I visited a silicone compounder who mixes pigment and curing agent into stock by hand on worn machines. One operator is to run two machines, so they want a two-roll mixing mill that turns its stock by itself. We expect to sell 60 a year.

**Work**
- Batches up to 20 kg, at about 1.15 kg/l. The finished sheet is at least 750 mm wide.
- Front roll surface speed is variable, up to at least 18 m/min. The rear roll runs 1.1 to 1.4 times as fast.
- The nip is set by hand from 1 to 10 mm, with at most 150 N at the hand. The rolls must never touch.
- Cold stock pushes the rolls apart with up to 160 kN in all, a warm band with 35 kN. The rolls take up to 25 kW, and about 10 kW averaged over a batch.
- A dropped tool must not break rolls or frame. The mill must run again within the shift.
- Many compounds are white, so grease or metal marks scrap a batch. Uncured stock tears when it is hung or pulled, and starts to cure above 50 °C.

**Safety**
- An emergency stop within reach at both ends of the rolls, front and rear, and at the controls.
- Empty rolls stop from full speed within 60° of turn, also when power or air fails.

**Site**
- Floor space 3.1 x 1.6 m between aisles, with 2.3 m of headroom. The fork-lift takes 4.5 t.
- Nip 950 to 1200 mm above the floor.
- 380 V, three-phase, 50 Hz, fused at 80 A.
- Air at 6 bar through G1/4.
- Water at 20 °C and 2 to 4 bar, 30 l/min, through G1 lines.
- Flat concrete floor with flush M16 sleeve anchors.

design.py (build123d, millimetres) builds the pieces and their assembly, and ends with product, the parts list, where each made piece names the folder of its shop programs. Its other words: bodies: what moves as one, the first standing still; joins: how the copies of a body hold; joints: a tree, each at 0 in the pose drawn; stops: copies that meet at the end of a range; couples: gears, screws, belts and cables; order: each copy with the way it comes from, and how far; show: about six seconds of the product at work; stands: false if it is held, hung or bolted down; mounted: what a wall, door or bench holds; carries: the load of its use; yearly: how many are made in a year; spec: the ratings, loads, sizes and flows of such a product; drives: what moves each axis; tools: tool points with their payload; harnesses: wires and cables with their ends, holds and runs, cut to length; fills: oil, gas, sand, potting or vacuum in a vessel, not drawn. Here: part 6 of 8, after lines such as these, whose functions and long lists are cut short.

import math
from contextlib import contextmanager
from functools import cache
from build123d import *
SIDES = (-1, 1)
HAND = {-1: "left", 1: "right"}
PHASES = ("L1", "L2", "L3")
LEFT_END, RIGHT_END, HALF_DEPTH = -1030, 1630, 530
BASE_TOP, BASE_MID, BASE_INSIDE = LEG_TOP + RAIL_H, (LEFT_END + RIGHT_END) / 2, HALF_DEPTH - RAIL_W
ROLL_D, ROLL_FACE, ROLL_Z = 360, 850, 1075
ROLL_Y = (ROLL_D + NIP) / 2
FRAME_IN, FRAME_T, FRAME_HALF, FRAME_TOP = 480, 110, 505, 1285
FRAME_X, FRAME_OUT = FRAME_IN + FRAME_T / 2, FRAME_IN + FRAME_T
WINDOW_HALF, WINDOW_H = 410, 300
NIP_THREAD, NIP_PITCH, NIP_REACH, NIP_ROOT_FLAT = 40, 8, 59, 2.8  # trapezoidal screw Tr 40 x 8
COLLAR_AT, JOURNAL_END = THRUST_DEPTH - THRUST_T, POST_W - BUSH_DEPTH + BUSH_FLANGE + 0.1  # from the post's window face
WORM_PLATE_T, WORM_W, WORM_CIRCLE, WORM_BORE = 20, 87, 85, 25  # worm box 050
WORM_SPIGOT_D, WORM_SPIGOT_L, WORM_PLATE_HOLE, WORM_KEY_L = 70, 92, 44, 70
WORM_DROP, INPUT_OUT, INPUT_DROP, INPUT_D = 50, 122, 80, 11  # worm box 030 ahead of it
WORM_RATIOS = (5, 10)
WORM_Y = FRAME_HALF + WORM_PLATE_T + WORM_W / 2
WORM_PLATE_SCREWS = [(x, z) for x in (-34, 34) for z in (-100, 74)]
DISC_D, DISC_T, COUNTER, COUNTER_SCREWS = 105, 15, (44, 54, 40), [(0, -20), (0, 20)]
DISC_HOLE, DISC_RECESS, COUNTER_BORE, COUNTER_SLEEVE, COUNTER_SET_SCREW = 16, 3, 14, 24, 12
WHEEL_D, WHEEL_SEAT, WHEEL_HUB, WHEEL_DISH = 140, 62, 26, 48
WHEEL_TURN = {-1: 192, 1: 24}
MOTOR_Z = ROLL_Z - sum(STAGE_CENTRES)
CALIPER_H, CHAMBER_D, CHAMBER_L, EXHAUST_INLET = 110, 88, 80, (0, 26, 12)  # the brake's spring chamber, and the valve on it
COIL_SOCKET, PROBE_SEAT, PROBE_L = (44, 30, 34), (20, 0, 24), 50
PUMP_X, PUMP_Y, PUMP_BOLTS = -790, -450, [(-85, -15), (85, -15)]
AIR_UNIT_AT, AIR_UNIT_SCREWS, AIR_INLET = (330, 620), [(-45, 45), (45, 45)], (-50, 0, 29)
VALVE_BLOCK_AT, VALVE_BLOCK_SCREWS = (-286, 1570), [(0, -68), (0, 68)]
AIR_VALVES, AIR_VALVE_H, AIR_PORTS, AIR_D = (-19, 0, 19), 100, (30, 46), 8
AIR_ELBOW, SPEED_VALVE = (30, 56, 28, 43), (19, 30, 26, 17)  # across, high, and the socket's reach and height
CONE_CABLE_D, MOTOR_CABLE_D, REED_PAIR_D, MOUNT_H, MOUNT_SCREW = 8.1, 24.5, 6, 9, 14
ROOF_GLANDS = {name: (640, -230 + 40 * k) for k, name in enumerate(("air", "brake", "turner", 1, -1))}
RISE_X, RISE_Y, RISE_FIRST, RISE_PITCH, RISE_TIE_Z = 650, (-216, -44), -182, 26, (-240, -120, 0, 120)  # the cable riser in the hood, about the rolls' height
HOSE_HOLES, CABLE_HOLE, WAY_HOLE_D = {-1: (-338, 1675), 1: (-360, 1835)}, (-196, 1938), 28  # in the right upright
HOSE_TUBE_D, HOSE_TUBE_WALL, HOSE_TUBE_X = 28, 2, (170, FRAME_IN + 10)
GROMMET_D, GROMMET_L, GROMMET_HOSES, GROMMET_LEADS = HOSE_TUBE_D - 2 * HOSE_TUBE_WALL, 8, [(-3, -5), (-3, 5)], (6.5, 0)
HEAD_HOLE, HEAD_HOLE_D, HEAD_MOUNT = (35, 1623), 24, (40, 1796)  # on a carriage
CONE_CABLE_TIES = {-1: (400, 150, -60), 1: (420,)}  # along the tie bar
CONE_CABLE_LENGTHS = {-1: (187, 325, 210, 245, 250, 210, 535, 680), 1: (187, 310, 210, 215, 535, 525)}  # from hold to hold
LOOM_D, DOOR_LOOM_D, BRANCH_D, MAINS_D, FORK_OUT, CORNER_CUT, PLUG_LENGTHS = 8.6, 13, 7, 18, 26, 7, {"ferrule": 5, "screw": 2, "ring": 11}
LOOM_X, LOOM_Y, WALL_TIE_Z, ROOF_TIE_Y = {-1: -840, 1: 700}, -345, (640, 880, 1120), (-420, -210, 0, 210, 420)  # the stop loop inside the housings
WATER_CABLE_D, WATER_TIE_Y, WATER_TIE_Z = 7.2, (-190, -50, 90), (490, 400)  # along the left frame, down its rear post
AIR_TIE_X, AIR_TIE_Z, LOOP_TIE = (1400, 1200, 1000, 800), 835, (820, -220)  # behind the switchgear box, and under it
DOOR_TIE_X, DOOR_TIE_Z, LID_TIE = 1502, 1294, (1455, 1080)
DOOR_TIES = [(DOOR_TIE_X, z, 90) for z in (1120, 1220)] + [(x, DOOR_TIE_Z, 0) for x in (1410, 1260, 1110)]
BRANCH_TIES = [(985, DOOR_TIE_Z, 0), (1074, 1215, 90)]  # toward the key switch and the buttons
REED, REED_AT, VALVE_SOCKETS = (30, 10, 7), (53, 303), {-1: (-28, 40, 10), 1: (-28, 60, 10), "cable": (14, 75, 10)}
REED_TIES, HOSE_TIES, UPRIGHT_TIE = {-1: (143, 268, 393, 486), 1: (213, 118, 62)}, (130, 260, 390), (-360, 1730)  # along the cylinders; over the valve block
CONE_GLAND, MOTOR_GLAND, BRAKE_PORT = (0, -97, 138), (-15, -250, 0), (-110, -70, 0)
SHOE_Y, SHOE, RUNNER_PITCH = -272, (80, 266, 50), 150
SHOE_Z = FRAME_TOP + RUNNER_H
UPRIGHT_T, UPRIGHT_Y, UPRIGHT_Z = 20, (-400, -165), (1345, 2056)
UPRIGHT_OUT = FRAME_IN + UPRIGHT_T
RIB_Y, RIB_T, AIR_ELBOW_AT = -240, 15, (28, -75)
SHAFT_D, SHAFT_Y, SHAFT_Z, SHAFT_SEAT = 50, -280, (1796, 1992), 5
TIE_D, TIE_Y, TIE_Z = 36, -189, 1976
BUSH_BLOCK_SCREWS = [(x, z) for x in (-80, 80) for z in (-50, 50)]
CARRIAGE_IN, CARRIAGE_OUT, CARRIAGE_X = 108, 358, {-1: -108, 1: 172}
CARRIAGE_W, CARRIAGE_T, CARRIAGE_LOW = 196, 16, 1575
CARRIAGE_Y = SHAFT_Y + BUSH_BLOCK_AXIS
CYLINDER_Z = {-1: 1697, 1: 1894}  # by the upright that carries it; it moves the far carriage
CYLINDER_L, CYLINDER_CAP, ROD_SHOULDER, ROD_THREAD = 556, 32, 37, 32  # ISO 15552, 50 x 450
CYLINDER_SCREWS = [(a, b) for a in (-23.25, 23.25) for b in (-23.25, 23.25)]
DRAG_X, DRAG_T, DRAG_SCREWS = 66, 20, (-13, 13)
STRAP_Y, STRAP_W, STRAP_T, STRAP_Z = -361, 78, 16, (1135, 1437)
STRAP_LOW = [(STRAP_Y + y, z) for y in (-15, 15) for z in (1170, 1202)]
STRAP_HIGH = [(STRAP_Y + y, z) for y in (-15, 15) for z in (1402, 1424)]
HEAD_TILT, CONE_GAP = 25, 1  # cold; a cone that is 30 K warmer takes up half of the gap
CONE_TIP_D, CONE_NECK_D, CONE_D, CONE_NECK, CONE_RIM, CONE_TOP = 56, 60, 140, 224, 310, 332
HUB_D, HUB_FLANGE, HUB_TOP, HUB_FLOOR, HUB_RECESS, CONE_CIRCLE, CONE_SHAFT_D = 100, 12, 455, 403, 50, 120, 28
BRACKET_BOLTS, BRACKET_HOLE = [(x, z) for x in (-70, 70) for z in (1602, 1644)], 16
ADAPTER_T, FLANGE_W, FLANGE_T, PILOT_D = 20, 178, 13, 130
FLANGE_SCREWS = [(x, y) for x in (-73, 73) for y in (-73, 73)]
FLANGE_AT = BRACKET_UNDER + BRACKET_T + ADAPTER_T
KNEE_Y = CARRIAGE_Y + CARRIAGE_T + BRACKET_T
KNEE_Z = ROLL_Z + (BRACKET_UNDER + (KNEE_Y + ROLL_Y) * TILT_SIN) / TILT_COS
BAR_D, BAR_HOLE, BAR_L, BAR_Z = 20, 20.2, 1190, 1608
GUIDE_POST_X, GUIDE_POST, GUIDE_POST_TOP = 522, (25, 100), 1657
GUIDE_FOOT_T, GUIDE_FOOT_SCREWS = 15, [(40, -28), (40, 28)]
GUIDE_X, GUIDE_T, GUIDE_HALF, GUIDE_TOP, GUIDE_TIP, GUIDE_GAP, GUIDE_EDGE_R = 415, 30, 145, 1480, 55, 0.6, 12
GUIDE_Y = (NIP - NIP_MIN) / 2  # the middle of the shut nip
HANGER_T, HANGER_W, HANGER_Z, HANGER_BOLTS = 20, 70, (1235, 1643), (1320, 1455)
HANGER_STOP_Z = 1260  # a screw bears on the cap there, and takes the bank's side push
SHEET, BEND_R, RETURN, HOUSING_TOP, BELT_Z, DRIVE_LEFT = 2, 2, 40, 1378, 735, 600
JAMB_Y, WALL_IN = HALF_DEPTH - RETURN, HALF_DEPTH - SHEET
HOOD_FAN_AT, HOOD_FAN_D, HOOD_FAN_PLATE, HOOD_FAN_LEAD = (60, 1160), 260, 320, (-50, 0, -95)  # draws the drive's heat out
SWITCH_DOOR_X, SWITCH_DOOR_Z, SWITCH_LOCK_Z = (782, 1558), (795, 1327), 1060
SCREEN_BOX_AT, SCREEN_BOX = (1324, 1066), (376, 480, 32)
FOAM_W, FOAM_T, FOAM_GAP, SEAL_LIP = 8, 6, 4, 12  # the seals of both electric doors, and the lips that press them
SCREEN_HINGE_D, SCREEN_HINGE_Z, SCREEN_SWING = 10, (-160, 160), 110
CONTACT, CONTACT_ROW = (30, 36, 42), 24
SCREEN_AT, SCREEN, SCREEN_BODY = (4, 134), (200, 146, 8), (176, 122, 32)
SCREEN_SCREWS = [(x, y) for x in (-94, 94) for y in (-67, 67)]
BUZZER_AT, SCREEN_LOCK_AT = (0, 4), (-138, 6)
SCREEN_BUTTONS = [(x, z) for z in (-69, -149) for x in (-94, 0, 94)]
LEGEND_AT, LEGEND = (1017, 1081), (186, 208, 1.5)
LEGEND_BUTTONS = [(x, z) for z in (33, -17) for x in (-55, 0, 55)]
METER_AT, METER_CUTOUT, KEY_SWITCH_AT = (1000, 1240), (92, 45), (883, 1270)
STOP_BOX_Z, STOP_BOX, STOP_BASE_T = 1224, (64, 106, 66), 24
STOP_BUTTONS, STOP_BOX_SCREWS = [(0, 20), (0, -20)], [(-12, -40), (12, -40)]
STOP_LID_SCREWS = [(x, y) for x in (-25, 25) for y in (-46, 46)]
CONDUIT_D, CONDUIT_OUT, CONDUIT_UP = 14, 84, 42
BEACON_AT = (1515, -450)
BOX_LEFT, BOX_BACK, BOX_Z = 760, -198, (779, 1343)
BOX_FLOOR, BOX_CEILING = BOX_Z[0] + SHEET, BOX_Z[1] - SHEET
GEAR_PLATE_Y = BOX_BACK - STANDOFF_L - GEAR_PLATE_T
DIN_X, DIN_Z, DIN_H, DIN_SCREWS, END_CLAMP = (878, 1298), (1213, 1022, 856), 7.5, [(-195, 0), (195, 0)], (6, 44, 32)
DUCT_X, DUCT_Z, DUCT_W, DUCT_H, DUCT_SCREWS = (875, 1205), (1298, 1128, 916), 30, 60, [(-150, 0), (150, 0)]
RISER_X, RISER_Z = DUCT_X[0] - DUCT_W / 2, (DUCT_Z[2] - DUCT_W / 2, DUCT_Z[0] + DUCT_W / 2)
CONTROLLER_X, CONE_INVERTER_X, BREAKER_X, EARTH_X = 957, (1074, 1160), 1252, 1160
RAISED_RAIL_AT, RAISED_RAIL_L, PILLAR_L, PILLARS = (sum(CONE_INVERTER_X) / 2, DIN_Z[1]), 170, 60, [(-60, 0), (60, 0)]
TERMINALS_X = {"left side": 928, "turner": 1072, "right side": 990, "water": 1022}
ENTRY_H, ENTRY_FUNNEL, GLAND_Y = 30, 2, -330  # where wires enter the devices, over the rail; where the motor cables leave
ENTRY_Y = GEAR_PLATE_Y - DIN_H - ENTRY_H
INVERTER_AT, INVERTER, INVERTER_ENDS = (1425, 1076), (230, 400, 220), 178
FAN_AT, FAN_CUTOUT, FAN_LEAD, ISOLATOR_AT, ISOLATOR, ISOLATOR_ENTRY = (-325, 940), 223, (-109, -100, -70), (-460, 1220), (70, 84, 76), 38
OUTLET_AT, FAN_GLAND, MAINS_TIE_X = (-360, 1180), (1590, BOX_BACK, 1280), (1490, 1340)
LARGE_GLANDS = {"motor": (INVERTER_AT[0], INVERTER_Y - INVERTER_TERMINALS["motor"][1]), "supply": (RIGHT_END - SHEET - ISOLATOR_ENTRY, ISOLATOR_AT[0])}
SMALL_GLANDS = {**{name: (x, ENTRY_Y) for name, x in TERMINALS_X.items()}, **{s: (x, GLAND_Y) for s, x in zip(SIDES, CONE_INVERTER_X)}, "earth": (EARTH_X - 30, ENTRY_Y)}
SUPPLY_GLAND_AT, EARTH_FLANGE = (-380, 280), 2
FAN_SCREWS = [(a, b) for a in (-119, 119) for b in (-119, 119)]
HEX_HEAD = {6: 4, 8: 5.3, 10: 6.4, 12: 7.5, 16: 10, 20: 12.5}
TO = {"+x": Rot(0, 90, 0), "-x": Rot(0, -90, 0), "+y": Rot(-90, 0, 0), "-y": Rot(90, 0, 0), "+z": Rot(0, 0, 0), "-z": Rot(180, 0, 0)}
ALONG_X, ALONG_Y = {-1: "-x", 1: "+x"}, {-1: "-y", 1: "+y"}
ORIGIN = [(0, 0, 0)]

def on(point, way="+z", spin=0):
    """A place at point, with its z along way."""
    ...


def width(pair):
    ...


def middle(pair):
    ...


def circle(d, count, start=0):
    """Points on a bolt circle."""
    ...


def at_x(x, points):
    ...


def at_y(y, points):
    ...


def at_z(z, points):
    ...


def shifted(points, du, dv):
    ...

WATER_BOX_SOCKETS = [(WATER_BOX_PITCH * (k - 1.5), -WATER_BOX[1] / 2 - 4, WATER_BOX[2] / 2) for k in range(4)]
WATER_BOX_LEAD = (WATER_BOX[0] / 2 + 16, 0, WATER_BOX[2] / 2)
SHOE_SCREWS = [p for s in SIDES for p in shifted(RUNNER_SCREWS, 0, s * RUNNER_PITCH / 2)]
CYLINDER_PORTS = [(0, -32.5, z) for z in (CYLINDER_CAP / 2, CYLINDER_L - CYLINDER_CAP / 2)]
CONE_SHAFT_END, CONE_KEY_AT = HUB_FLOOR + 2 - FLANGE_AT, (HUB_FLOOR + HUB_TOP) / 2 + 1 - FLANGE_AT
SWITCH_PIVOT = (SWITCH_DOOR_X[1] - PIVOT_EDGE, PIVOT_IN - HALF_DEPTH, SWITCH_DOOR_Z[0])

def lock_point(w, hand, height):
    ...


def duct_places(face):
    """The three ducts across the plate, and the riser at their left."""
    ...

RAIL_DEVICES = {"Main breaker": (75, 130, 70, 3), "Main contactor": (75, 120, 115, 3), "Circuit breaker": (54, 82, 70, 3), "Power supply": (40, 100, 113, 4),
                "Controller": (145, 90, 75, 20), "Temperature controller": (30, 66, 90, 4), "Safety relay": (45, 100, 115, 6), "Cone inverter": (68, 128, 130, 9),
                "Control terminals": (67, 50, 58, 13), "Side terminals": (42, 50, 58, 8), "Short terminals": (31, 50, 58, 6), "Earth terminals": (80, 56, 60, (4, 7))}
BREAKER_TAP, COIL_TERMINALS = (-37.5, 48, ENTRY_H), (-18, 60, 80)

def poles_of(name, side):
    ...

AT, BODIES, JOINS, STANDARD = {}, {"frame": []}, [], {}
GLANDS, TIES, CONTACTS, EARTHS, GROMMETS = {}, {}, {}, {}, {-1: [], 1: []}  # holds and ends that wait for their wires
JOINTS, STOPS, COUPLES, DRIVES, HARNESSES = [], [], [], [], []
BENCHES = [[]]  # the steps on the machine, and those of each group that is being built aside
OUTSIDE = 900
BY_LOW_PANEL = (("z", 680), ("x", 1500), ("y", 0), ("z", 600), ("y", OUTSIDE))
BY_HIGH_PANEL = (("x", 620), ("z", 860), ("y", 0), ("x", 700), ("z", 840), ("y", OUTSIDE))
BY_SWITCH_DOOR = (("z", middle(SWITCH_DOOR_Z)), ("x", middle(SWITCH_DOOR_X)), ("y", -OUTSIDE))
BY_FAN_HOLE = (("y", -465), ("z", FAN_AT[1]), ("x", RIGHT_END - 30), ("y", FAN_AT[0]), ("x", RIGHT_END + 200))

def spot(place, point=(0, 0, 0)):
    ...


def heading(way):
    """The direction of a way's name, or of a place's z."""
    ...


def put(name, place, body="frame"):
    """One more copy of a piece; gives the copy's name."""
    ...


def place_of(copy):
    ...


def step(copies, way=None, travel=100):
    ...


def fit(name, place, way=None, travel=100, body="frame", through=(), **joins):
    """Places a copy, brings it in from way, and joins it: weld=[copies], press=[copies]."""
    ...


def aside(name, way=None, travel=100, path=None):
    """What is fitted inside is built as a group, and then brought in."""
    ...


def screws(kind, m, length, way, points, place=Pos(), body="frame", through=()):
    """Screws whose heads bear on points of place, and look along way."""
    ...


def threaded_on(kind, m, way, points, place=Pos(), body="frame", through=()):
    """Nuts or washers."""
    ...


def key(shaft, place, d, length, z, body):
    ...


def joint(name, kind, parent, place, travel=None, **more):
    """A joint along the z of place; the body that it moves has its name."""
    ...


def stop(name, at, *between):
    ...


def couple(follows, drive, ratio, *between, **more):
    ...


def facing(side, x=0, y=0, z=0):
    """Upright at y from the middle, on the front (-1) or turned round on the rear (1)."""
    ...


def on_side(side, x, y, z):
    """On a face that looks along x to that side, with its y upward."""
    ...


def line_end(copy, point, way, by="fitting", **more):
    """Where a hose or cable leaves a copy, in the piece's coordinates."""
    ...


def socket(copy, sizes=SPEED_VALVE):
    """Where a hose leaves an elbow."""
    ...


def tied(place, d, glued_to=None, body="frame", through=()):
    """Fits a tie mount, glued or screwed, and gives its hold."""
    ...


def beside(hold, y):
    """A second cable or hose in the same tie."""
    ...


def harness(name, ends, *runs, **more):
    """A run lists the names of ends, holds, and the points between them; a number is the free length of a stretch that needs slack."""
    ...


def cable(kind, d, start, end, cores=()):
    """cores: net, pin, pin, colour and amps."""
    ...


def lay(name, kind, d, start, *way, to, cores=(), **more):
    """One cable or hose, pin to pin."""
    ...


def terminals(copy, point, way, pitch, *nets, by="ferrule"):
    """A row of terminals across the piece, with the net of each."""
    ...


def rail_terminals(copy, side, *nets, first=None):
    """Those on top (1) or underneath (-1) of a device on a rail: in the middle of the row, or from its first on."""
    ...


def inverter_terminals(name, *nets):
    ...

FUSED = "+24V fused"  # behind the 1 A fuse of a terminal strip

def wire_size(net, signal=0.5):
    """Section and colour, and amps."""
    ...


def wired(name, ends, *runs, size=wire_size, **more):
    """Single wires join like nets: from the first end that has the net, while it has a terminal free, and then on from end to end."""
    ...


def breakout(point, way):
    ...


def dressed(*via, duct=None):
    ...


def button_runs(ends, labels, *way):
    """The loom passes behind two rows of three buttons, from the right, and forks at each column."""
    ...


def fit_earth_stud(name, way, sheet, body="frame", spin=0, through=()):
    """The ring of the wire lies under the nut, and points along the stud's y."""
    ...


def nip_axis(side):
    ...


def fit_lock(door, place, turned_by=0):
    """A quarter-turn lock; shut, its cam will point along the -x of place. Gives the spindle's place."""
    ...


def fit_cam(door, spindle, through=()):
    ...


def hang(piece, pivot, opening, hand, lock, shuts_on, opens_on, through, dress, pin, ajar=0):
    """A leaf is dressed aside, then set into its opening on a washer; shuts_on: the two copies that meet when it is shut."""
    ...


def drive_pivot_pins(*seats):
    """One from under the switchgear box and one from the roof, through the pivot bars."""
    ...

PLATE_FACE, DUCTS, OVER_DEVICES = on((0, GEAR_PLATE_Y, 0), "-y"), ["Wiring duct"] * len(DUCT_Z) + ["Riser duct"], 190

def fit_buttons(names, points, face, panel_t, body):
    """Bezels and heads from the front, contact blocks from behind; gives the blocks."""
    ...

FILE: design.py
def dress_switchgear_door(leaf, *_):
    door, lid = "switchgear door", "screen door"
    front, (w, _, depth) = on((0, -HALF_DEPTH, 0), "-y"), SCREEN_BOX
    face = front * Pos(*SCREEN_BOX_AT, depth)
    knuckles = [Pos(SCREEN_BOX_AT[0] + (w + SCREEN_HINGE_D) / 2, -HALF_DEPTH - SCREEN_HINGE_D / 2, SCREEN_BOX_AT[1] + z) for z in SCREEN_HINGE_Z]
    for place in knuckles:
        fit("Hinge pin half", place, "-y", 20, door, weld=[leaf])
    fit_earth_stud("door", "+y", leaf, door)
    fit("Door seal", on((middle(SWITCH_DOOR_X), -WALL_IN, middle(SWITCH_DOOR_Z)), "+y"), "+y", 40, door, glue=[leaf])
    seal = fit("Screen door seal", front * Pos(*SCREEN_BOX_AT), "-y", 40, door, glue=[leaf])
    with aside(lid, path=[[0, 0, 21], [0, -80, 0]]):
        fit("Screen door", face * TO["+y"], body=lid)
        rim = fit("Screen door rim", front * Pos(*SCREEN_BOX_AT, FOAM_GAP), "+y", 20, lid, weld=["Screen door-1"])
        for place in knuckles:
            fit("Hinge socket half", place, "+x", 20, lid, weld=["Screen door-1"])
        fit_earth_stud(lid, "+y", "Screen door-1", lid, 180)
        screen = face * Pos(*SCREEN_AT, 0)
        step([put("Touch screen", screen, lid), put("Touch glass", screen, lid)], "-y", 50)
        screws("Button screw", 4, 8, "-z", at_z(-SHEET, SCREEN_SCREWS), screen, lid)
        blocks = fit_buttons(("Green button", "Green button", "Red button", "Selector", "Red button", "Emergency stop"), SCREEN_BUTTONS, face, SHEET, lid)
        CONTACTS[lid] = [*blocks, fit("Buzzer", face * Pos(*BUZZER_AT, 0), "-y", 60, lid)]
        fit("Panel nut", face * on((*BUZZER_AT, -SHEET), "-z"), "+y", 50, lid)
        TIES[lid] = tied(on((LID_TIE[0], -WALL_IN - depth, LID_TIE[1]), "+y", 90), DOOR_LOOM_D, "Screen door-1", lid)
    joint(lid, "hinge", door, knuckles[0], [0, SCREEN_SWING], holds_by="hand", lifts_off=True, after={f"{lid} lock": 90})
    stop(lid, 0, rim, seal)
    fit_cam(lid, fit_lock(lid, face * Pos(*SCREEN_LOCK_AT, 0)))
    fit("Legend plate", front * Pos(*LEGEND_AT, 0), "-y", 80, door)
    heads = ("Green button", "Red button", "Green button", "Emergency stop", "Red button", "Green button")
    CONTACTS[door] = fit_buttons(heads, LEGEND_BUTTONS, front * Pos(*LEGEND_AT, LEGEND[2]), SHEET + LEGEND[2], door) + fit_buttons(["Key switch"], [KEY_SWITCH_AT], front, SHEET, door)
    fit("Load meter", front * Pos(*METER_AT, 0), "-y", 100, door, snap=[leaf])
    for name, d, mounts in ((door, DOOR_LOOM_D, DOOR_TIES), ("door branches", BRANCH_D, BRANCH_TIES)):
        TIES[name] = [tied(on((x, -WALL_IN, z), "+y", spin), d, leaf, door) for x, z, spin in mounts]


def close_switchgear():
    TIES["floor"] = [box_tie(x, -465, BOX_FLOOR, DOOR_LOOM_D) for x in (1290, 1420)]
    TIES["back"] = tied(on((INVERTER_AT[0], BOX_BACK - SHEET, DUCT_Z[0]), "-y"), LOOM_D, "Switchgear box-1", through=[("y", -400), *BY_SWITCH_DOOR[::2]])
    TIES["ceiling"] = [box_tie(x, BEACON_AT[1], BOX_CEILING, 5) for x in (1290, 1450)]
    for name, place in zip(DUCTS, duct_places(PLATE_FACE)):
        fit(f"{name} cover", place, "-y", OVER_DEVICES, through=BY_SWITCH_DOOR[::2], snap=[f"{name}-{len(AT.get(f'{name} cover', [])) + 1}"])
    lock, fan = lock_point(width(SWITCH_DOOR_X), -1, SWITCH_LOCK_Z - SWITCH_DOOR_Z[0]), on_side(1, RIGHT_END, *FAN_AT)
    hang("Switchgear door", Pos(*SWITCH_PIVOT), SWITCH_DOOR_Z, -1, lock, ("Door seal-1", "Gutter stile-1"), "Hood front-1", BY_FAN_HOLE, dress_switchgear_door, drive_pivot_pins)
    fit("Filter fan", fan, "+x")
    screws("Button screw", 4, 12, "+z", at_z(6, FAN_SCREWS), fan)

def fit_nip_adjuster(side):
    hand, n = HAND[side], 1 + (side > 0)
    screw, worm, wheel = f"{hand} nip screw", f"{hand} worm", f"{hand} handwheel"
    centre = Pos(side * FRAME_X, -WORM_Y, ROLL_Z)
    plate, front = on((side * FRAME_X, -FRAME_HALF, ROLL_Z), "-y"), centre * on((0, -WORM_W / 2, 0), "-y")
    cross, spindle = centre * on((0, 0, -WORM_DROP), ALONG_X[side]), centre * on((side * INPUT_OUT, 0, -INPUT_DROP), "-y", WHEEL_TURN[side])
    bolts = circle(WORM_CIRCLE, 4, 45)
    fit("Nip locknut", nip_axis(side) * Pos(0, 0, JOURNAL_END), "-y", 180, screw)
    key(f"Nip screw-{n}", nip_axis(side), WORM_BORE, WORM_KEY_L, WORM_Y - WINDOW_HALF, screw)
    with aside(f"{hand} worm unit", "-y", 200):
        parts = [put("Worm case", centre * Rot(0, 0, 90 - 90 * side)), put("Worm output", centre * TO["-y"], screw), put("Worm middle shaft", cross, worm), put("Worm input", spindle, wheel)]
        step(parts)
        fit("Worm plate", plate, "+y", 30)
        screws("Cap screw", 8, 25, "-z", at_z(9, bolts), plate)
    screws("Cap screw", 10, 25, "+z", at_z(WORM_PLATE_T - 11, WORM_PLATE_SCREWS), plate)
    fit("Counter disc", front, "-y")
    screws("Cap screw", 8, 20, "+z", at_z(DISC_T - 9, bolts), front)
    counter = front * Pos(0, 0, DISC_T)
    step([put("Gap counter", counter), put("Counter sleeve", counter, screw)], "-y")
    screws("Set screw", 4, 5, "+x", [((COUNTER_BORE - 0.04) / 2 + 5, 0, COUNTER_SET_SCREW)], counter, screw)
    screws("Cap screw", 4, 45, "+z", at_z(DISC_T + COUNTER[2] - 5, COUNTER_SCREWS), front)
    key(parts[3], spindle, INPUT_D, 18, WHEEL_SEAT + WHEEL_HUB / 2, wheel)
    fit("Handwheel", spindle * Pos(0, 0, WHEEL_SEAT), "-y", 60, wheel)
    threaded_on("Washer", 8, "+z", [(0, 0, WHEEL_SEAT + WHEEL_HUB)], spindle, wheel)
    threaded_on("Nylon nut", 8, "+z", [(0, 0, WHEEL_SEAT + WHEEL_HUB + 1.6)], spindle, wheel)
    joint(worm, "hinge", "frame", cross)
    joint(wheel, "hinge", "frame", spindle, holds_by=[parts[0], parts[3]])  # its seals only steady the wheel; the self-locking screw holds the nip
    couple(screw, "nip", -360 / NIP_PITCH, f"Nip screw-{n}", f"Nip nut-{n}")
    couple(worm, screw, WORM_RATIOS[1], parts[2], parts[1], unit=True)
    couple(wheel, worm, WORM_RATIOS[0], parts[3], parts[2], unit=True)


def fit_stop_box(side, row):
    place = facing(row, side * FRAME_X, FRAME_HALF, STOP_BOX_Z) * TO["-y"]
    outward = place * Rot(0, 0, 0 if side * row < 0 else 180)
    fit("Stop box base", place, place, 60)
    screws("Button screw", 4, 10, "+z", at_z(3, STOP_BOX_SCREWS), place)
    with aside(f"{'front' if row < 0 else 'rear'} {HAND[side]} stop box", place, 60):
        lid = fit("Stop box lid", outward)
        CONTACTS[side, row] = outward, *fit_buttons(("Green button", "Emergency stop"), STOP_BUTTONS, place * Pos(0, 0, STOP_BOX[2]), 3, "frame")
    screws("Cap screw", 4, 45, "+z", at_z(STOP_BOX[2] - 5, STOP_LID_SCREWS), place)
    conduit = put("Stop conduit", outward)
    BENCHES[-1].append({"put": [conduit], "in_place": "threaded"})
    JOINS.append([conduit, lid, "press"])  # by a push-in conduit fitting at each end


def fit_stock_guides():
    bar = Pos(0, GUIDE_Y, BAR_Z)
    for s in SIDES:
        foot = on((s * GUIDE_POST_X, GUIDE_Y, FRAME_TOP), spin=90 - 90 * s)
        with aside(f"{HAND[s]} guide post", "+z"):
            plate = fit("Guide foot", foot)
            fit("Guide post", bar * Pos(s * GUIDE_POST_X, 0, 0), "+z", weld=[plate])
        screws("Cap screw", 10, 35, "+z", at_z(GUIDE_FOOT_T, GUIDE_FOOT_SCREWS), foot)
        with aside(f"{HAND[s]} stock guide", "+z", 550):
            fit("Stock guide", on((s * (GUIDE_X + GUIDE_T / 2), GUIDE_Y, ROLL_Z), spin=90 + 90 * s))
            fit("Guide hanger", bar * Pos(s * (GUIDE_X + GUIDE_T + HANGER_T / 2), 0, 0), ALONG_X[s])
            screws("Hex bolt", 10, 40, ALONG_X[s], [(s * (GUIDE_X + GUIDE_T + HANGER_T), GUIDE_Y, z) for z in HANGER_BOLTS])
            threaded_on("Nut", 10, ALONG_X[s], [(s * (GUIDE_X + GUIDE_T + HANGER_T), GUIDE_Y, HANGER_STOP_Z)])
            screws("Hex bolt", 10, 25, ALONG_X[s], [(s * (FRAME_IN - HEX_HEAD[10]), GUIDE_Y, HANGER_STOP_Z)])
    fit("Guide bar", bar * TO["+x"], "-x", BAR_L)
    step([put("Clamp lever", bar * on((s * GUIDE_POST_X, 0, BAR_D / 2), spin=90)) for s in SIDES], "+z", 60)
    hangers = [(s * (GUIDE_X + GUIDE_T + HANGER_T / 2), 0) for s in SIDES]
    threaded_on("Nut", 10, "+z", at_z(HANGER_Z[1] - BAR_Z, hangers), bar)  # lock the hangers' set screws
    screws("Hex bolt", 10, 35, "+z", at_z(BAR_D / 2 + 35, hangers), bar)


def cone_axis(side, height=0):
    return Pos(CARRIAGE_X[side], -ROLL_Y, ROLL_Z) * Rot(HEAD_TILT, 0, 0) * Pos(0, 0, height)


def build_upright(side):
    """An upright with its shoe, its rib and the cylinder for the far carriage."""
    inward, carriage = ALONG_X[-side], f"{HAND[-side]} carriage"
    plate = fit(f"{HAND[side].title()} upright", Pos(side * FRAME_IN, SHAFT_Y, UPRIGHT_Z[0]), body="nip")
    shoe = fit("Upright shoe", on((side * FRAME_X, SHOE_Y, SHOE_Z), spin=90 - 90 * side), ALONG_X[side], body="nip", weld=[plate])
    fit("Upright rib", Pos(side * (UPRIGHT_OUT + SHOE[0] / 2), RIB_Y, SHOE_Z + SHOE[2]), ALONG_X[side], body="nip", weld=[plate, shoe])
    if side > 0:
        tube = fit("Hose tube", on((HOSE_TUBE_X[1], *HOSE_HOLES[-1]), inward), inward, 40, "nip", weld=[plate])
        for cylinder, s, x, seat in ((-1, 1, HOSE_TUBE_X[1], tube), (-1, -1, HOSE_TUBE_X[0], tube), (1, -1, FRAME_IN, plate)):
            GROMMETS[cylinder].append(fit("Hose grommet", on((x, *HOSE_HOLES[cylinder]), ALONG_X[s], 90), ALONG_X[s], 20, "nip", press=[seat]))
    foot = on((side * FRAME_IN, SHAFT_Y, CYLINDER_Z[side]), inward)
    rod = foot * Pos(0, 0, abs(CARRIAGE_X[-side]) - CARRIAGE_IN)
    pair = [put("Cylinder body", foot, "nip"), put("Cylinder rod", rod, carriage)]
    step(pair, inward, 30)
    screws("Cap screw", 8, 25, "-z", at_z(9 - UPRIGHT_T, CYLINDER_SCREWS), foot, "nip")
    step([put("Speed valve", foot * on(port, "-y", turn), "nip") for port, turn in zip(CYLINDER_PORTS, (90, -90 * side))], "-y", 30)
    for z in REED_AT:
        fit("Reed switch", foot * Pos(0, 0, z), "+y", 20, "nip", clamp=pair[:1])
    fit("Rod nut", rod * Pos(0, 0, CYLINDER_L + ROD_SHOULDER), inward, 50, carriage)
    fit("Rod link", rod * Pos(0, 0, CYLINDER_L + ROD_SHOULDER + 8), inward, 50, carriage)
    DRIVES.append({"joint": carriage, "by": pair, "rated": 990, "peak": 1180, "speed": 100, "brake": False})
    stop(carriage, CARRIAGE_IN - abs(CARRIAGE_X[-side]), *pair)


def build_carriage(side):
    x, body, cone = CARRIAGE_X[side], f"{HAND[side]} carriage", f"{HAND[side]} cone"
    back, up, down = CARRIAGE_Y + CARRIAGE_T, cone_axis(side), cone_axis(side) * TO["-z"]
    fit("Carriage plate", Pos(x, CARRIAGE_Y, CARRIAGE_LOW), body=body)
    fit("Drag lug", Pos(x + side * DRAG_X, SHAFT_Y, CYLINDER_Z[-side]), "-y", body=body)
    screws("Cap screw", 8, 30, "+y", [(x + side * DRAG_X, back, CYLINDER_Z[-side] + z) for z in DRAG_SCREWS], body=body)
    blocks = [fit("Bush block", Pos(x, SHAFT_Y, z), "-y", body=body) for z in SHAFT_Z]
    screws("Cap screw", 10, 35, "+y", [p for z in SHAFT_Z for p in at_y(back, shifted(BUSH_BLOCK_SCREWS, x, z))], body=body)
    fit("Head bracket", Pos(x, KNEE_Y, KNEE_Z), "-z", 150, body)
    threaded_on("Washer", 12, "+y", at_y(KNEE_Y, shifted(BRACKET_BOLTS, x, 0)), body=body)
    screws("Hex bolt", 12, 40, "+y", at_y(KNEE_Y + 2.5, shifted(BRACKET_BOLTS, x, 0)), body=body)
    fit("Motor adapter", cone_axis(side, FLANGE_AT - ADAPTER_T), up, 80, body)
    flange = cone_axis(side, FLANGE_AT)
    pair = [put("Cone motor case", flange * Rot(0, 0, 90 * (side > 0)), body), put("Cone motor shaft", flange, cone)]
    step(pair, up, 90)
    threaded_on("Washer", 8, "+z", at_z(FLANGE_T, FLANGE_SCREWS), flange, body)
    screws("Cap screw", 8, 50, "+z", at_z(FLANGE_T + 1.6, FLANGE_SCREWS), flange, body)
    key(pair[1], flange, CONE_SHAFT_D, 40, CONE_KEY_AT, cone)
    fit("Cone hub", cone_axis(side, CONE_TOP), down, 80, cone)
    fit("Hub washer", cone_axis(side, HUB_FLOOR - 6), down, 100, cone)
    screws("Cap screw", 10, 25, "-z", ORIGIN, cone_axis(side, HUB_FLOOR - 6), cone)
    fit("Cone", cone_axis(side, CONE_TOP), down, 30, cone)
    for s in SIDES:
        screws("Cap screw", 6, 20, "+z", at_z(HUB_FLANGE - 7, [p for p in circle(CONE_CIRCLE, 6) if s * p[0] > 0]), cone_axis(side, CONE_TOP), cone, [("x", x + s * CARRIAGE_W)])
    joint(body, "slide", "nip", on((x, SHAFT_Y, SHAFT_Z[0]), ALONG_X[side]), [CARRIAGE_IN - abs(x), CARRIAGE_OUT - abs(x)])
    stop(body, CARRIAGE_OUT - abs(x), blocks[0], f"Carriage buffer-{1 + (side > 0)}")
    joint(cone, "hinge", body, flange)
    DRIVES.append({"joint": cone, "by": pair, "rated": 70, "peak": 105, "speed": 558, "brake": True})


def fit_turner():
    def bolt_ends(side):
        ends = [(SHAFT_Y, z) for z in SHAFT_Z] + [(TIE_Y, TIE_Z)]
        threaded_on("Washer", 16, ALONG_X[side], at_x(side * UPRIGHT_OUT, ends), body="nip")
        screws("Hex bolt", 16, 45, ALONG_X[side], at_x(side * (UPRIGHT_OUT + 3), ends), body="nip")

    with aside("turner", "+z", 500):
        build_upright(-1)
        shafts = [fit("Guide shaft", on((0, SHAFT_Y, z), "+x"), "+x", 30, "nip") for z in SHAFT_Z]
        fit("Tie bar", on((0, TIE_Y, TIE_Z), "+x"), "+x", 30, "nip")
        bolt_ends(-1)
        fit("Carriage buffer", on((-FRAME_IN, SHAFT_Y, SHAFT_Z[0]), "+x"), "+x", 1000, "nip", press=shafts[:1])
        for s in SIDES:
            with aside(f"{HAND[s]} head", "+x", 750):
                build_carriage(s)
        fit("Carriage buffer", on((FRAME_IN, SHAFT_Y, SHAFT_Z[0]), "-x"), "+x", 40, "nip", press=shafts[:1])
        with aside("right upright", "+x", 1000):
            build_upright(1)
        bolt_ends(1)
        for s in SIDES:
            threaded_on("Nylon nut", 12, ALONG_X[s], [(CARRIAGE_X[s] + s * (DRAG_X + DRAG_T / 2), SHAFT_Y, CYLINDER_Z[-s])], body=f"{HAND[s]} carriage")
    for s in SIDES:
        screws("Cap screw", 8, 50, "+z", at_z(SHOE_Z + SHOE[2] - 9, shifted(SHOE_SCREWS, s * FRAME_X, SHOE_Y)), body="nip", through=[("z", HOUSING_TOP + 120), ("x", s * OUTSIDE)])
        fit("Turner strap", on_side(-s, s * FRAME_IN, STRAP_Y, middle(STRAP_Z)), "-y", 250, "nip")
        screws("Cap screw", 10, 20, ALONG_X[-s], at_x(s * (FRAME_IN - STRAP_T + 11), STRAP_LOW + STRAP_HIGH), body="nip")
    valves = on_side(1, UPRIGHT_OUT, *VALVE_BLOCK_AT)
    fit("Air valve block", valves, "+x", body="nip")
    screws("Cap screw", 5, 30, "+z", at_z(20, VALVE_BLOCK_SCREWS), valves, "nip")
    fit("Air elbow", on((FRAME_X + AIR_ELBOW_AT[0], SHOE_Y + AIR_ELBOW_AT[1], SHOE_Z + SHOE[2]), spin=45), "+z", 30, "nip")


def motor_cores(amps):
    return [("U", "brown", amps), ("V", "black", amps), ("W", "grey", amps), ("PE", "green-yellow", 0)]


def lay_motor_cable():
    lay("Main motor", "4x25 + 2x1.5 screened cable", MOTOR_CABLE_D, inverter_terminals("motor"), 124, GLANDS[LARGE_GLANDS["motor"]], 885, [1250, -220, 460], [960, -90, MOTOR_Z],
        to=line_end("Motor case-1", MOTOR_GLAND, "+x", "lead"), cores=motor_cores(57) + [(f"thermistor {n}", "white 1.5 mm2", 0.01) for n in (1, 2)], after="Main inverter-1")


def riser_ties(name):
    """The holds of one cable or hose on the cable riser, from below."""
    y = RISE_FIRST + RISE_PITCH * list(ROOF_GLANDS).index(name)
    return [{"tie": "Cable riser-1", "at": [RISE_X + SHEET + CONE_CABLE_D / 2, y, ROLL_Z + z], "along": heading("+z")} for z in RISE_TIE_Z]


def through_hood(name):
    """From the floor of the switchgear box in a drip loop to the cable riser, and up through the roof."""
    (x, y), under = SMALL_GLANDS[name], beside(TIES["drip loops"], CONE_CABLE_D * {"turner": 1, 1: 0, -1: -1}[name])
    return GLANDS[x, y], [x - 70, middle((y, under["at"][1])), 680], [950, under["at"][1], 712], under, *riser_ties(name), GLANDS[ROOF_GLANDS[name]]


def lay_cone_cable(side):
    """Through the hood's roof, up the right rib, along the tie bar, and in a rolling loop down to the carriage."""
    n, x, body = 1 + (side > 0), CARRIAGE_X[side], f"{HAND[side]} carriage"
    inside = through_hood(side)
    start = terminals(f"Cone inverter-{n}", (0, -RAIL_DEVICES["Cone inverter"][1] / 2, GEAR_PLATE_Y - PILLAR_L - 1 - DIN_H - GLAND_Y), "-y", 5)
    rib = [tied(on((UPRIGHT_OUT + 52 - 12 * side, RIB_Y + RIB_T / 2, z), "+y", 90), CONE_CABLE_D, "Upright rib-2", "nip") for z in (1620, 1830)]
    (y, z), = shifted(circle(TIE_D + CONE_CABLE_D, 1, -50 - 40 * side), TIE_Y, TIE_Z)
    bar = [{"tie": "Tie bar-1", "at": [along, y, z], "along": [1, 0, 0]} for along in CONE_CABLE_TIES[side]]
    head = tied(on((x + HEAD_MOUNT[0], CARRIAGE_Y + CARRIAGE_T, HEAD_MOUNT[1]), "+y"), CONE_CABLE_D, body=body)
    hole = [FRAME_IN + UPRIGHT_T / 2, CABLE_HOLE[0] - 4 * side, CABLE_HOLE[1] - 4 * side]
    radius = (z - HEAD_MOUNT[1]) / 2
    bend = (bar[-1]["at"][0] + head["at"][0] + math.pi * radius - CONE_CABLE_LENGTHS[side][-2]) / 2
    loop = [[bend, y, z - 2], [bend - radius, TIE_Y, z - radius], [bend, *head["at"][1:]]]
    round_motor = [(80, 60, 80), (97, 0, 85), (80, -55, 85), (35, -95, 92)] if side < 0 else [(90, 70, 75)]
    stretches = [inside, rib[:1], rib[1:], [[hole[0] + 22, hole[1], hole[2] - 4], hole, [hole[0] - 40, y, (hole[2] + z) / 2 - 2], bar[0]], *[[tie] for tie in bar[1:]], [*loop, head],
                 [[x + 88, -175, 1745], [x + 55, -145, 1675], [x + HEAD_HOLE[0], CARRIAGE_Y + CARRIAGE_T, HEAD_HOLE[1]], *[spot(cone_axis(side, FLANGE_AT), p) for p in round_motor]]]
    lay(f"{HAND[side].title()} cone", "6x0.75 screened robot cable", CONE_CABLE_D, start,
        *[item for length, stretch in zip(CONE_CABLE_LENGTHS[side], stretches) for item in (length, *stretch)],
        to=line_end(f"Cone motor case-{n}", CONE_GLAND, "-z", "lead"), cores=motor_cores(2) + [("brake 1", "red", 0.2), ("brake 2", "white", 0.2)], after=head["tie"])


def through_upright(side, hole):
    """The holds in one hole of the grommets on the way from the valves to a cylinder."""
    return [{"by": copy, "at": spot(place_of(copy), (*hole, 0)), "along": heading("+x")} for copy in GROMMETS[side]]


def lay_air():
    def hose(name, start, *way, to):
        lay(name, "black PU hose 8x5", AIR_D, start, *way, to=to, after=box[-1]["tie"])

    def valve(k, port, end=1):
        return line_end("Air valve block-1", (AIR_VALVES[k], end * AIR_VALVE_H / 2, AIR_PORTS[port]), ALONG_Y[end])

    def tie_rod(n):
        barrel = place_of(f"Cylinder body-{n}")
        return [{"tie": f"Cylinder body-{n}", "at": spot(barrel, (-29 * SIDES[n - 1], -29, z)), "along": heading(barrel)} for z in HOSE_TIES]

    wall = tied(on_side(-1, RIGHT_END - SHEET, 60, AIR_UNIT_AT[1]), AIR_D, "Drive housing end-1", through=BY_LOW_PANEL)
    cap = tied(on((CYLINDER_L - FRAME_IN - 9, SHAFT_Y - 14, CYLINDER_Z[-1] - 32.5), "-z", 180), AIR_D, "Cylinder body-1", "nip", [("x", 30), ("y", -OUTSIDE)])
    TIES["upright"] = tied(on((UPRIGHT_OUT, *UPRIGHT_TIE), "+x"), AIR_D, "Right upright-1", "nip")
    box = [tied(on((x, BOX_BACK, AIR_TIE_Z), "+y"), AIR_D, "Switchgear box-1", through=[("y", -120), *BY_HIGH_PANEL[-3:]]) for x in AIR_TIE_X]
    hose("Air supply", line_end("Air service unit-1", (0, 0, -18), "-z"), 315, wall, 465, *box, *riser_ties("air")[1:], GLANDS[ROOF_GLANDS["air"]], 150,
         to=socket("Air elbow-1", AIR_ELBOW))
    hose("Air feed", line_end("Air elbow-1", (0, 0, AIR_ELBOW[1]), "+z"), 93, to=valve(0, 1, -1))
    hose("Brake air", valve(2, 1, -1), 208, [605, -255, 1468], GLANDS[ROOF_GLANDS["brake"]], *reversed(riser_ties("brake")), to=line_end("Quick exhaust valve-1", EXHAUST_INLET, "+y"))
    low, high = ({side: through_upright(side, hole) for side in SIDES} for hole in GROMMET_HOSES)
    hose("Right carriage in", valve(0, 0), 95, [UPRIGHT_OUT + 24, -328, 1663], *low[-1], to=socket("Speed valve-2"))
    hose("Right carriage out", valve(0, 1), 112, *high[-1], cap, *reversed(tie_rod(1)), to=socket("Speed valve-1"))
    hose("Left carriage in", valve(1, 0), beside(TIES["upright"], -7), 138, [UPRIGHT_OUT + 24, -365, 1805], *low[1], *tie_rod(2), to=socket("Speed valve-4"))
    hose("Left carriage out", valve(1, 1), beside(TIES["upright"], 7), 150, [UPRIGHT_OUT + 28, -356, 1815], *high[1], 157, [400, -348, 1868], to=socket("Speed valve-3"))


def box_tie(x, y, z, d):
    """On the floor or the ceiling of the switchgear box."""
    return tied(on((x, y, z), "+z" if z == BOX_FLOOR else "-z"), d, "Switchgear box-1", through=[("y", -465), *BY_SWITCH_DOOR])


def jacket_end(gland, nets):
    """Over a gland in the floor of the switchgear box, a cable goes on as its cores."""
    return {"by": "strip", "at": [*gland, BOX_FLOOR + 12], "along": heading("+z"), "nets": nets}


def core_size(net):
    return ("0.5 mm2 green-yellow", 0) if net == "PE" else ("0.5 mm2 black", 0.5)


def numbered_cores(nets):
    return [[net, str(pin), str(pin), core_size(net)[0].split()[-1], core_size(net)[1]] for pin, net in enumerate(nets, 1)]


def phases(name):
    return [f"{name} {phase}" for phase in PHASES]


def wire_mains():
    """Supply, isolator, main breaker, contactor and main inverter, and the earth of base, drive housing and hood."""
    def heavy(net):
        return ("16 mm2 green-yellow", 0) if net == "PE" else ("25 mm2 black", 60)

    def isolator(side, nets):
        return terminals("Isolator-1", (0, side * ISOLATOR[1] / 2, -ISOLATOR_ENTRY), ALONG_Y[side], round(ISOLATOR[0] / 3, 2), *nets)

    def link(name, start, *way, to):
        wired(name, {"start": start, "end": to}, dressed("start", *way, "end"), size=heavy, after=ceiling[-1]["tie"])

    def earth(pole):
        return rail_terminals("Earth terminals-1", -1, "PE", first=pole)

    (x, y), low, high = LARGE_GLANDS["supply"], BOX_FLOOR + 14, BOX_CEILING - MOUNT_H - MAINS_D / 2
    floor = [box_tie(along, GLAND_Y, BOX_FLOOR, 10) for along in (1490, 1300)] + [box_tie(1350, -290, BOX_FLOOR, 10)]
    ceiling = [tied(on((along, ENTRY_Y, BOX_CEILING), "-z"), MAINS_D, through=[("y", -400), *BY_SWITCH_DOOR[::2]]) for along in MAINS_TIE_X]
    inlet = GLANDS[RIGHT_END, SUPPLY_GLAND_AT[0]]
    ends = {"works": {"by": "open", "at": [RIGHT_END + 60, *SUPPLY_GLAND_AT], "out": heading("-x"), "nets": []},
            "jacket": jacket_end((x, y), [*phases("supply"), "PE"]), "isolator": isolator(-1, phases("supply")), "earth": earth(2)}
    cores = [[net, str(pin), str(pin), *core[1:]] for pin, (net, core) in enumerate(zip(ends["jacket"]["nets"], motor_cores(60)), 1)]
    wired("Supply", ends, ["works", 50, inlet, [x - 110, -400, 420], GLANDS[x, y], 24, "jacket"], ["jacket", "isolator"],
          dressed("jacket", [x - 10, y, 850], [x - 50, y + 10, 850], [x - 50, -400, low], [x - 50, GLAND_Y - 20, low], *floor[:2], [EARTH_X + 75, GLAND_Y, low], [EARTH_X + 10, ENTRY_Y, low], "earth"),
          size=lambda net: ("25 mm2 green-yellow", 0) if net == "PE" else heavy(net), cables=[cable("4x25 cable", MOTOR_CABLE_D, "works", "jacket", cores)], after=ceiling[-1]["tie"])
    link("Isolator to breaker", isolator(1, phases("isolated")), [x, y, high], [x, ENTRY_Y, high], *ceiling, [BREAKER_X, ENTRY_Y, high],
         to=rail_terminals("Main breaker-1", 1, *phases("isolated")))
    link("Breaker to contactor", rail_terminals("Main breaker-1", -1, *PHASES), to=rail_terminals("Main contactor-1", 1, *PHASES))
    mains, frame = inverter_terminals("mains", *phases("drive")), inverter_terminals("earth", "PE")
    link("Contactor to inverter", rail_terminals("Main contactor-1", -1, *phases("drive")), [BREAKER_X, ENTRY_Y, 840], [*mains["at"][:2], 840], to=mains)
    wired("Base earth", {"start": earth(0), "end": EARTHS["base"]}, ["start", GLANDS[SMALL_GLANDS["earth"]], [EARTH_X - 30, -310, 280], [EARTH_X - 30, -390, BASE_TOP + 10], "end"], size=heavy, after=ceiling[-1]["tie"])
    wired("Drive housing earth", {"start": EARTHS["end rail"], "end": EARTHS["drive housing"]}, ["start", "end"], size=heavy, after="Air service unit-1")
    link("Hood earth", earth(1), [EARTH_X - 10, ENTRY_Y, low], [1120, -320, low], to=EARTHS["hood"])
    link("Inverter earth", earth(3), [EARTH_X + 30, ENTRY_Y, low], [EARTH_X + 100, -290, low], floor[2], [frame["at"][0] - 15, -290, low], [*frame["at"][:2], low + 20], to=frame)


def contact(block, *nets):
    return terminals(block, (0, 0, -CONTACT[2]), "-z", CONTACT_ROW / len(nets), *nets)


def loop(*links):
    """Both channels of the stop loop, which runs from link 1 to link 9."""
    return [f"loop {link}{channel}" for channel in "ab" for link in links]


# What the terminal strips pass on to the machine
VALVES, REEDS = ["right in", "right out", "left in", "left out"], ["right is in", "right is out", "left is in", "left is out"]
WATER = ["front water", "rear water", "front temperature", "rear temperature"]
FIELD_NETS = {"left side": [FUSED, "0V", "start", "pump", *loop(5, 9)], "turner": [FUSED, "0V", *VALVES, "brake valve", *REEDS, "air on", "PE"],
              "right side": [FUSED, "start", *loop(3, 5)], "water": [FUSED, "0V", *WATER]}
STRIPS = dict(zip(TERMINALS_X, ("Side terminals-1", "Control terminals-1", "Short terminals-1", "Short terminals-2")))
TORQUE_ON = ["torque on a", "torque on b"]  # both channels of the inverters' safe torque off
HEALTHY = ["loop healthy", "drive healthy", "left healthy", "right healthy"]  # from the safety relay and the three inverters
DOOR_KEYS = ["start", "stop", "jog back", "loop", "turner stop", "reset", "enable"]
SCREEN_KEYS = ["cycle start", "cones on", "cones off", "automatic", "cycle stop", "loop", "buzzer"]


def panel_ends():
    """The terminals on the plate that are reached from the ducts."""
    inputs = [key for key in DOOR_KEYS + SCREEN_KEYS if key not in ("loop", "reset", "buzzer")] + HEALTHY
    outputs = ["forward", "reverse", "speed", "left run", "right run", *VALVES, "brake off", "pump", "buzzer", "beacon"]
    rows = {"Earth terminals-1": (["PE"] * poles_of("Earth terminals", 1), []), "Circuit breaker-3": (PHASES, phases("right")), "Circuit breaker-2": (PHASES, phases("left")),
            "Circuit breaker-1": (PHASES, phases("control")), "Power supply-1": ([*phases("control"), "PE"], ["+24V", "+24V", "0V", "0V"]),
            "Safety relay-1": (["+24V", *loop(1, 9), "ready"], ["0V", "safe", "contactor", *TORQUE_ON, "loop healthy"]),
            "Controller-1": (["+24V", "0V", *inputs], ["safe", *outputs, *REEDS, "air on"]),
            "Temperature controller-1": (["+24V", "0V"], WATER),
            **{f"Cone inverter-{n}": ([*phases(hand), "PE", "0V", *TORQUE_ON, f"{hand} run", f"{hand} healthy"], []) for n, hand in enumerate(HAND.values(), 1)},
            **{STRIPS[name]: (["+24V", *nets[1:]], []) for name, nets in FIELD_NETS.items()}}
    return {f"{copy} {place}": rail_terminals(copy, side, *nets) for copy, both in rows.items() for side, place, nets in zip((1, -1), ("top", "bottom"), both) if nets}


def door_ends():
    """Buttons switch +24 V to their inputs; the two emergency stops lie in the loop."""
    ends = {}
    for n, (door, keys) in enumerate((("switchgear door", DOOR_KEYS), ("screen door", SCREEN_KEYS)), 1):
        for name, block in zip(keys, CONTACTS[door]):
            nets = {"loop": loop(n, n + 1), "buzzer": ("0V", name)}.get(name, ("+24V", name))
            ends[nets[1]] = contact(block, *nets)
    return ends | {"screen": terminals("Touch screen-1", (50, -SCREEN_BODY[1] / 2, -20), "-y", 5, "+24V", "0V"),
                   "meter": terminals("Load meter-1", (0, 0, -70), "-z", 8, "+24V", "0V", "load"), "door earth": EARTHS["door"], "screen door earth": EARTHS["screen door"]}


def to_raised(end):
    """Wires for the raised rail come forward under the duct."""
    x, y, z = end["at"]
    return [[x, ENTRY_Y - 6, z + 18], [x, y, z + 18]] * (y < ENTRY_Y)


def wire_panel():
    """One loom: in the ducts, along floor and ceiling, and over both hinges to the doors."""
    ends, door, (to_key, to_buttons), lid = panel_ends(), TIES["switchgear door"], TIES["door branches"], TIES["screen door"]
    runs, rows, riser = [], [], breakout((RISER_X, ENTRY_Y, DUCT_Z[1]), "+z")
    for n, z in enumerate(DUCT_Z, 1):
        near = {label: breakout((end["at"][0], ENTRY_Y, z), "+x") for label, end in ends.items() if abs(end["at"][2] - z) < 70}
        rows.append([breakout((x, ENTRY_Y, z), "+x") for x in sorted({node["at"][0] for node in near.values()})])
        corner = [[RISER_X, ENTRY_Y, z]] * (n != 2)
        runs += [dressed(riser, *corner, rows[-1][0], duct="Riser duct-1" if corner else f"Wiring duct-{n}"), dressed(*rows[-1], duct=f"Wiring duct-{n}")]
        runs += [dressed(node, *to_raised(ends[label]), label) for label, node in near.items()]
    ends = {"tap": terminals("Main breaker-1", BREAKER_TAP, "-x", 8, *PHASES), "beacon": terminals("Beacon-1", (0, 0, -16), "-z", 6, "0V", "beacon"),
            **ends, "coil": terminals("Main contactor-1", COIL_TERMINALS, "+y", 6, "0V", "contactor", "reset", "ready", "brake off", "brake valve"),
            "drive": inverter_terminals("control", "0V", *TORQUE_ON, "forward", "reverse", "speed", "load", "drive healthy"), "fan": terminals("Filter fan-1", FAN_LEAD, "-z", 5, "+24V", "0V"),
            "hood fan": terminals("Hood fan-1", HOOD_FAN_LEAD, "-x", 4, *phases("control"), "PE"), **door_ends()}
    floor, ceiling, mouth, buttons = TIES["floor"], TIES["ceiling"], DUCT_X[1] + 10, list(door_ends())
    runs += [dressed(rows[0][-1], [DUCT_X[1] - 15, ENTRY_Y, DUCT_Z[0]], [DUCT_X[1] - 15, *ends["tap"]["at"][1:]], "tap"),
             [rows[0][-1], [mouth, ENTRY_Y - 15, DUCT_Z[0]], [mouth + 10, -370, 1320], *ceiling, [*BEACON_AT, BOX_CEILING], "beacon"],
             dressed(rows[0][-1], [mouth - 20, ENTRY_Y + 24, DUCT_Z[0]], [1330, ENTRY_Y + 24, DUCT_Z[0]], TIES["back"], [1540, -245, FAN_GLAND[2]], [FAN_GLAND[0], -245, FAN_GLAND[2]], GLANDS[FAN_GLAND[:2]]),
             {"via": [GLANDS[FAN_GLAND[:2]], "hood fan"], "cover": "sleeve"},
             [rows[1][-1], [mouth - 6, ENTRY_Y - 20, DUCT_Z[1]], "coil"],
             {"via": [rows[2][-1], [mouth, ENTRY_Y - 15, DUCT_Z[2]], [mouth + 10, -400, 840], *floor], "cover": "spiral"}, [floor[0], "drive"], [floor[1], 200, [1510, -445, 815], "fan"],
             {"via": [floor[1], 430, [1490, -478, 860], [1495, -495, 1020], *door], "cover": "spiral"}, [door[1], 66, "door earth"],
             {"via": [door[1], 295, [1465, -490, 1262], [1435, -505, 1200], lid], "cover": "spiral"}, [lid, "screen door earth"], [lid, [1420, -540, 1042], [1382, -538, 1080], "screen"],
             [door[-1], [1055, -455, 1270], "meter"], [door[-1], to_key, [915, -468, 1286], "enable"], [lid, [1440, -520, 1040], [1370, -488, 1055], "buzzer"],
             *button_runs(ends, buttons, door[-1], to_buttons, [1105, -475, 1130]), *button_runs(ends, buttons[len(DOOR_KEYS):], lid, [1455, -515, 1000])]
    data = [cable("2x0.25 screened twisted pair cable", 4.5, "Controller-1 top", end, [[f"{bus} A", str(pin), "3", "white", 0.1], [f"{bus} B", str(pin + 1), "4", "brown", 0.1]])
            for bus, pin, end in (("screen bus", 17, "screen"), ("water bus", 19, "Temperature controller-1 top"))]
    wired("Panel", ends, *runs, cables=data, after=ceiling[-1]["tie"])


def wire_stop_loop(side):
    """From its terminals to both stop boxes of that side; on the left also to the door switches and the grease pump."""
    name, ties, links = f"{HAND[side]} side", TIES[side], {-1: (5, 8), 1: (3, 4)}[side]
    ends = {"terminals": rail_terminals(STRIPS[name], -1, *FIELD_NETS[name])}
    x, wall, branches = SMALL_GLANDS[name][0], ties[-len(ROOF_TIE_Y) - 2], []
    for row, label, n, tie in zip(SIDES, ("front", "rear"), links, (wall, ties[-1])):
        box, start, emergency = CONTACTS[side, row]
        ends |= {f"{label} start": contact(start, FUSED, "start"), f"{label} stop": contact(emergency, *loop(n, n + 1))}
        fork = {"at": spot(box, (21, 0, 32)), "along": heading(box)}
        conduit = [(CONDUIT_OUT + 20, 0, -12), (CONDUIT_OUT, 0, 12), (CONDUIT_OUT - 4.4, 0, CONDUIT_UP - 4.4), (CONDUIT_OUT - 24, 0, CONDUIT_UP), (30, 0, CONDUIT_UP)]
        branches.append({"via": [tie, [tie["at"][0] - 12 * side, tie["at"][1], tie["at"][2] - 42 * row], *[spot(box, p) for p in conduit], fork], "cover": "tape"})
        branches += [[fork, 60, f"{label} {button}"] for button in ("start", "stop")]
    if side > 0:
        way = [[x - 40, -330, 690], [770, -470, 700]]
    else:
        way = [[x - 30, -300, 680], *TIES["shelf"], [-700, -420, 540]]
        ends["pump"] = terminals("Grease pump-1", (-70, -30, 90), "-x", 6, "0V", "pump")
        branches.append([TIES["shelf"][-1], [PUMP_X - 110, PUMP_Y, 500], "pump"])
        branches.append({"via": [ties[-4], TIES["mullion"]], "cover": "tape"})
        for n, s in enumerate(SIDES, 1):
            ends[f"door {n}"] = terminals(f"Door switch-{n}", (25, 25 * s, 7), ALONG_Y[s], 3, *loop(5 + n, 6 + n), by="lead")
            branches.append([TIES["mullion"], f"door {n}"])
    eave = ties.index(wall) + 1
    trunk = {"via": [GLANDS[SMALL_GLANDS[name]], *way, *ties[:eave], [LOOM_X[side], -500, 1320], *ties[eave:]], "cover": "sleeve"}
    wired(name.capitalize(), ends, ["terminals", trunk["via"][0]], trunk, *branches, size=lambda net: wire_size(net, 0.75), after=f"Stop box base-{2 + side}")

def wire_water():
    """A screened cable follows the left side's loom to the water box; four leads drop from there to the control valves and sensors."""
    nets, gland, box = FIELD_NETS["water"], SMALL_GLANDS["water"], "Water box-1"
    skin_ties, post = TIES["water cable"], TIES["water leads"]
    shelf = [beside(hold, (LOOM_D + WATER_CABLE_D) / 2) for hold in TIES["shelf"]]
    ends = {"terminals": rail_terminals(STRIPS["water"], -1, *nets), "jacket": jacket_end(gland, nets), "box": line_end(box, WATER_BOX_LEAD, "+x", "lead", nets=[])}
    wired("Water", ends, ["terminals", "jacket"], ["jacket", 24, GLANDS[gland], [gland[0] - 50, -285, 660], *shelf, [-622, -315, 625], *skin_ties, "box"], size=core_size,
          cables=[cable(f"{len(nets)}x0.5 screened cable", WATER_CABLE_D, "jacket", "box", numbered_cores(nets))], after="Stop box base-1")
    devices = [line_end(f"Water control valve-{n}", COIL_SOCKET, "+y", "M12 4", keyed=row) for n, row in enumerate(WATER[:2], 1)]
    devices += [line_end(f"Temperature sensor-{n}", (0, 0, PROBE_L), "+z", "M12 4", keyed=row) for n, row in enumerate(WATER[2:], 1)]
    ends = {f"{net} socket": line_end(box, point, "-y", "M12 4", keyed=net) for net, point in zip(WATER, WATER_BOX_SOCKETS)}
    leads = [cable("2x0.34 cable", 4.6, f"{net} socket", net, [[*feed, 0.4], [net, "4", "4", "black", 0.4]])
             for net, feed in zip(WATER, [("0V", "3", "3", "blue")] * 2 + [(FUSED, "1", "1", "brown")] * 2)]
    harness("Water leads", ends | dict(zip(WATER, devices)), *[[label, post[0]] for label in ends], post, *[[post[-1], net] for net in WATER], cables=leads, after=post[-1]["tie"])
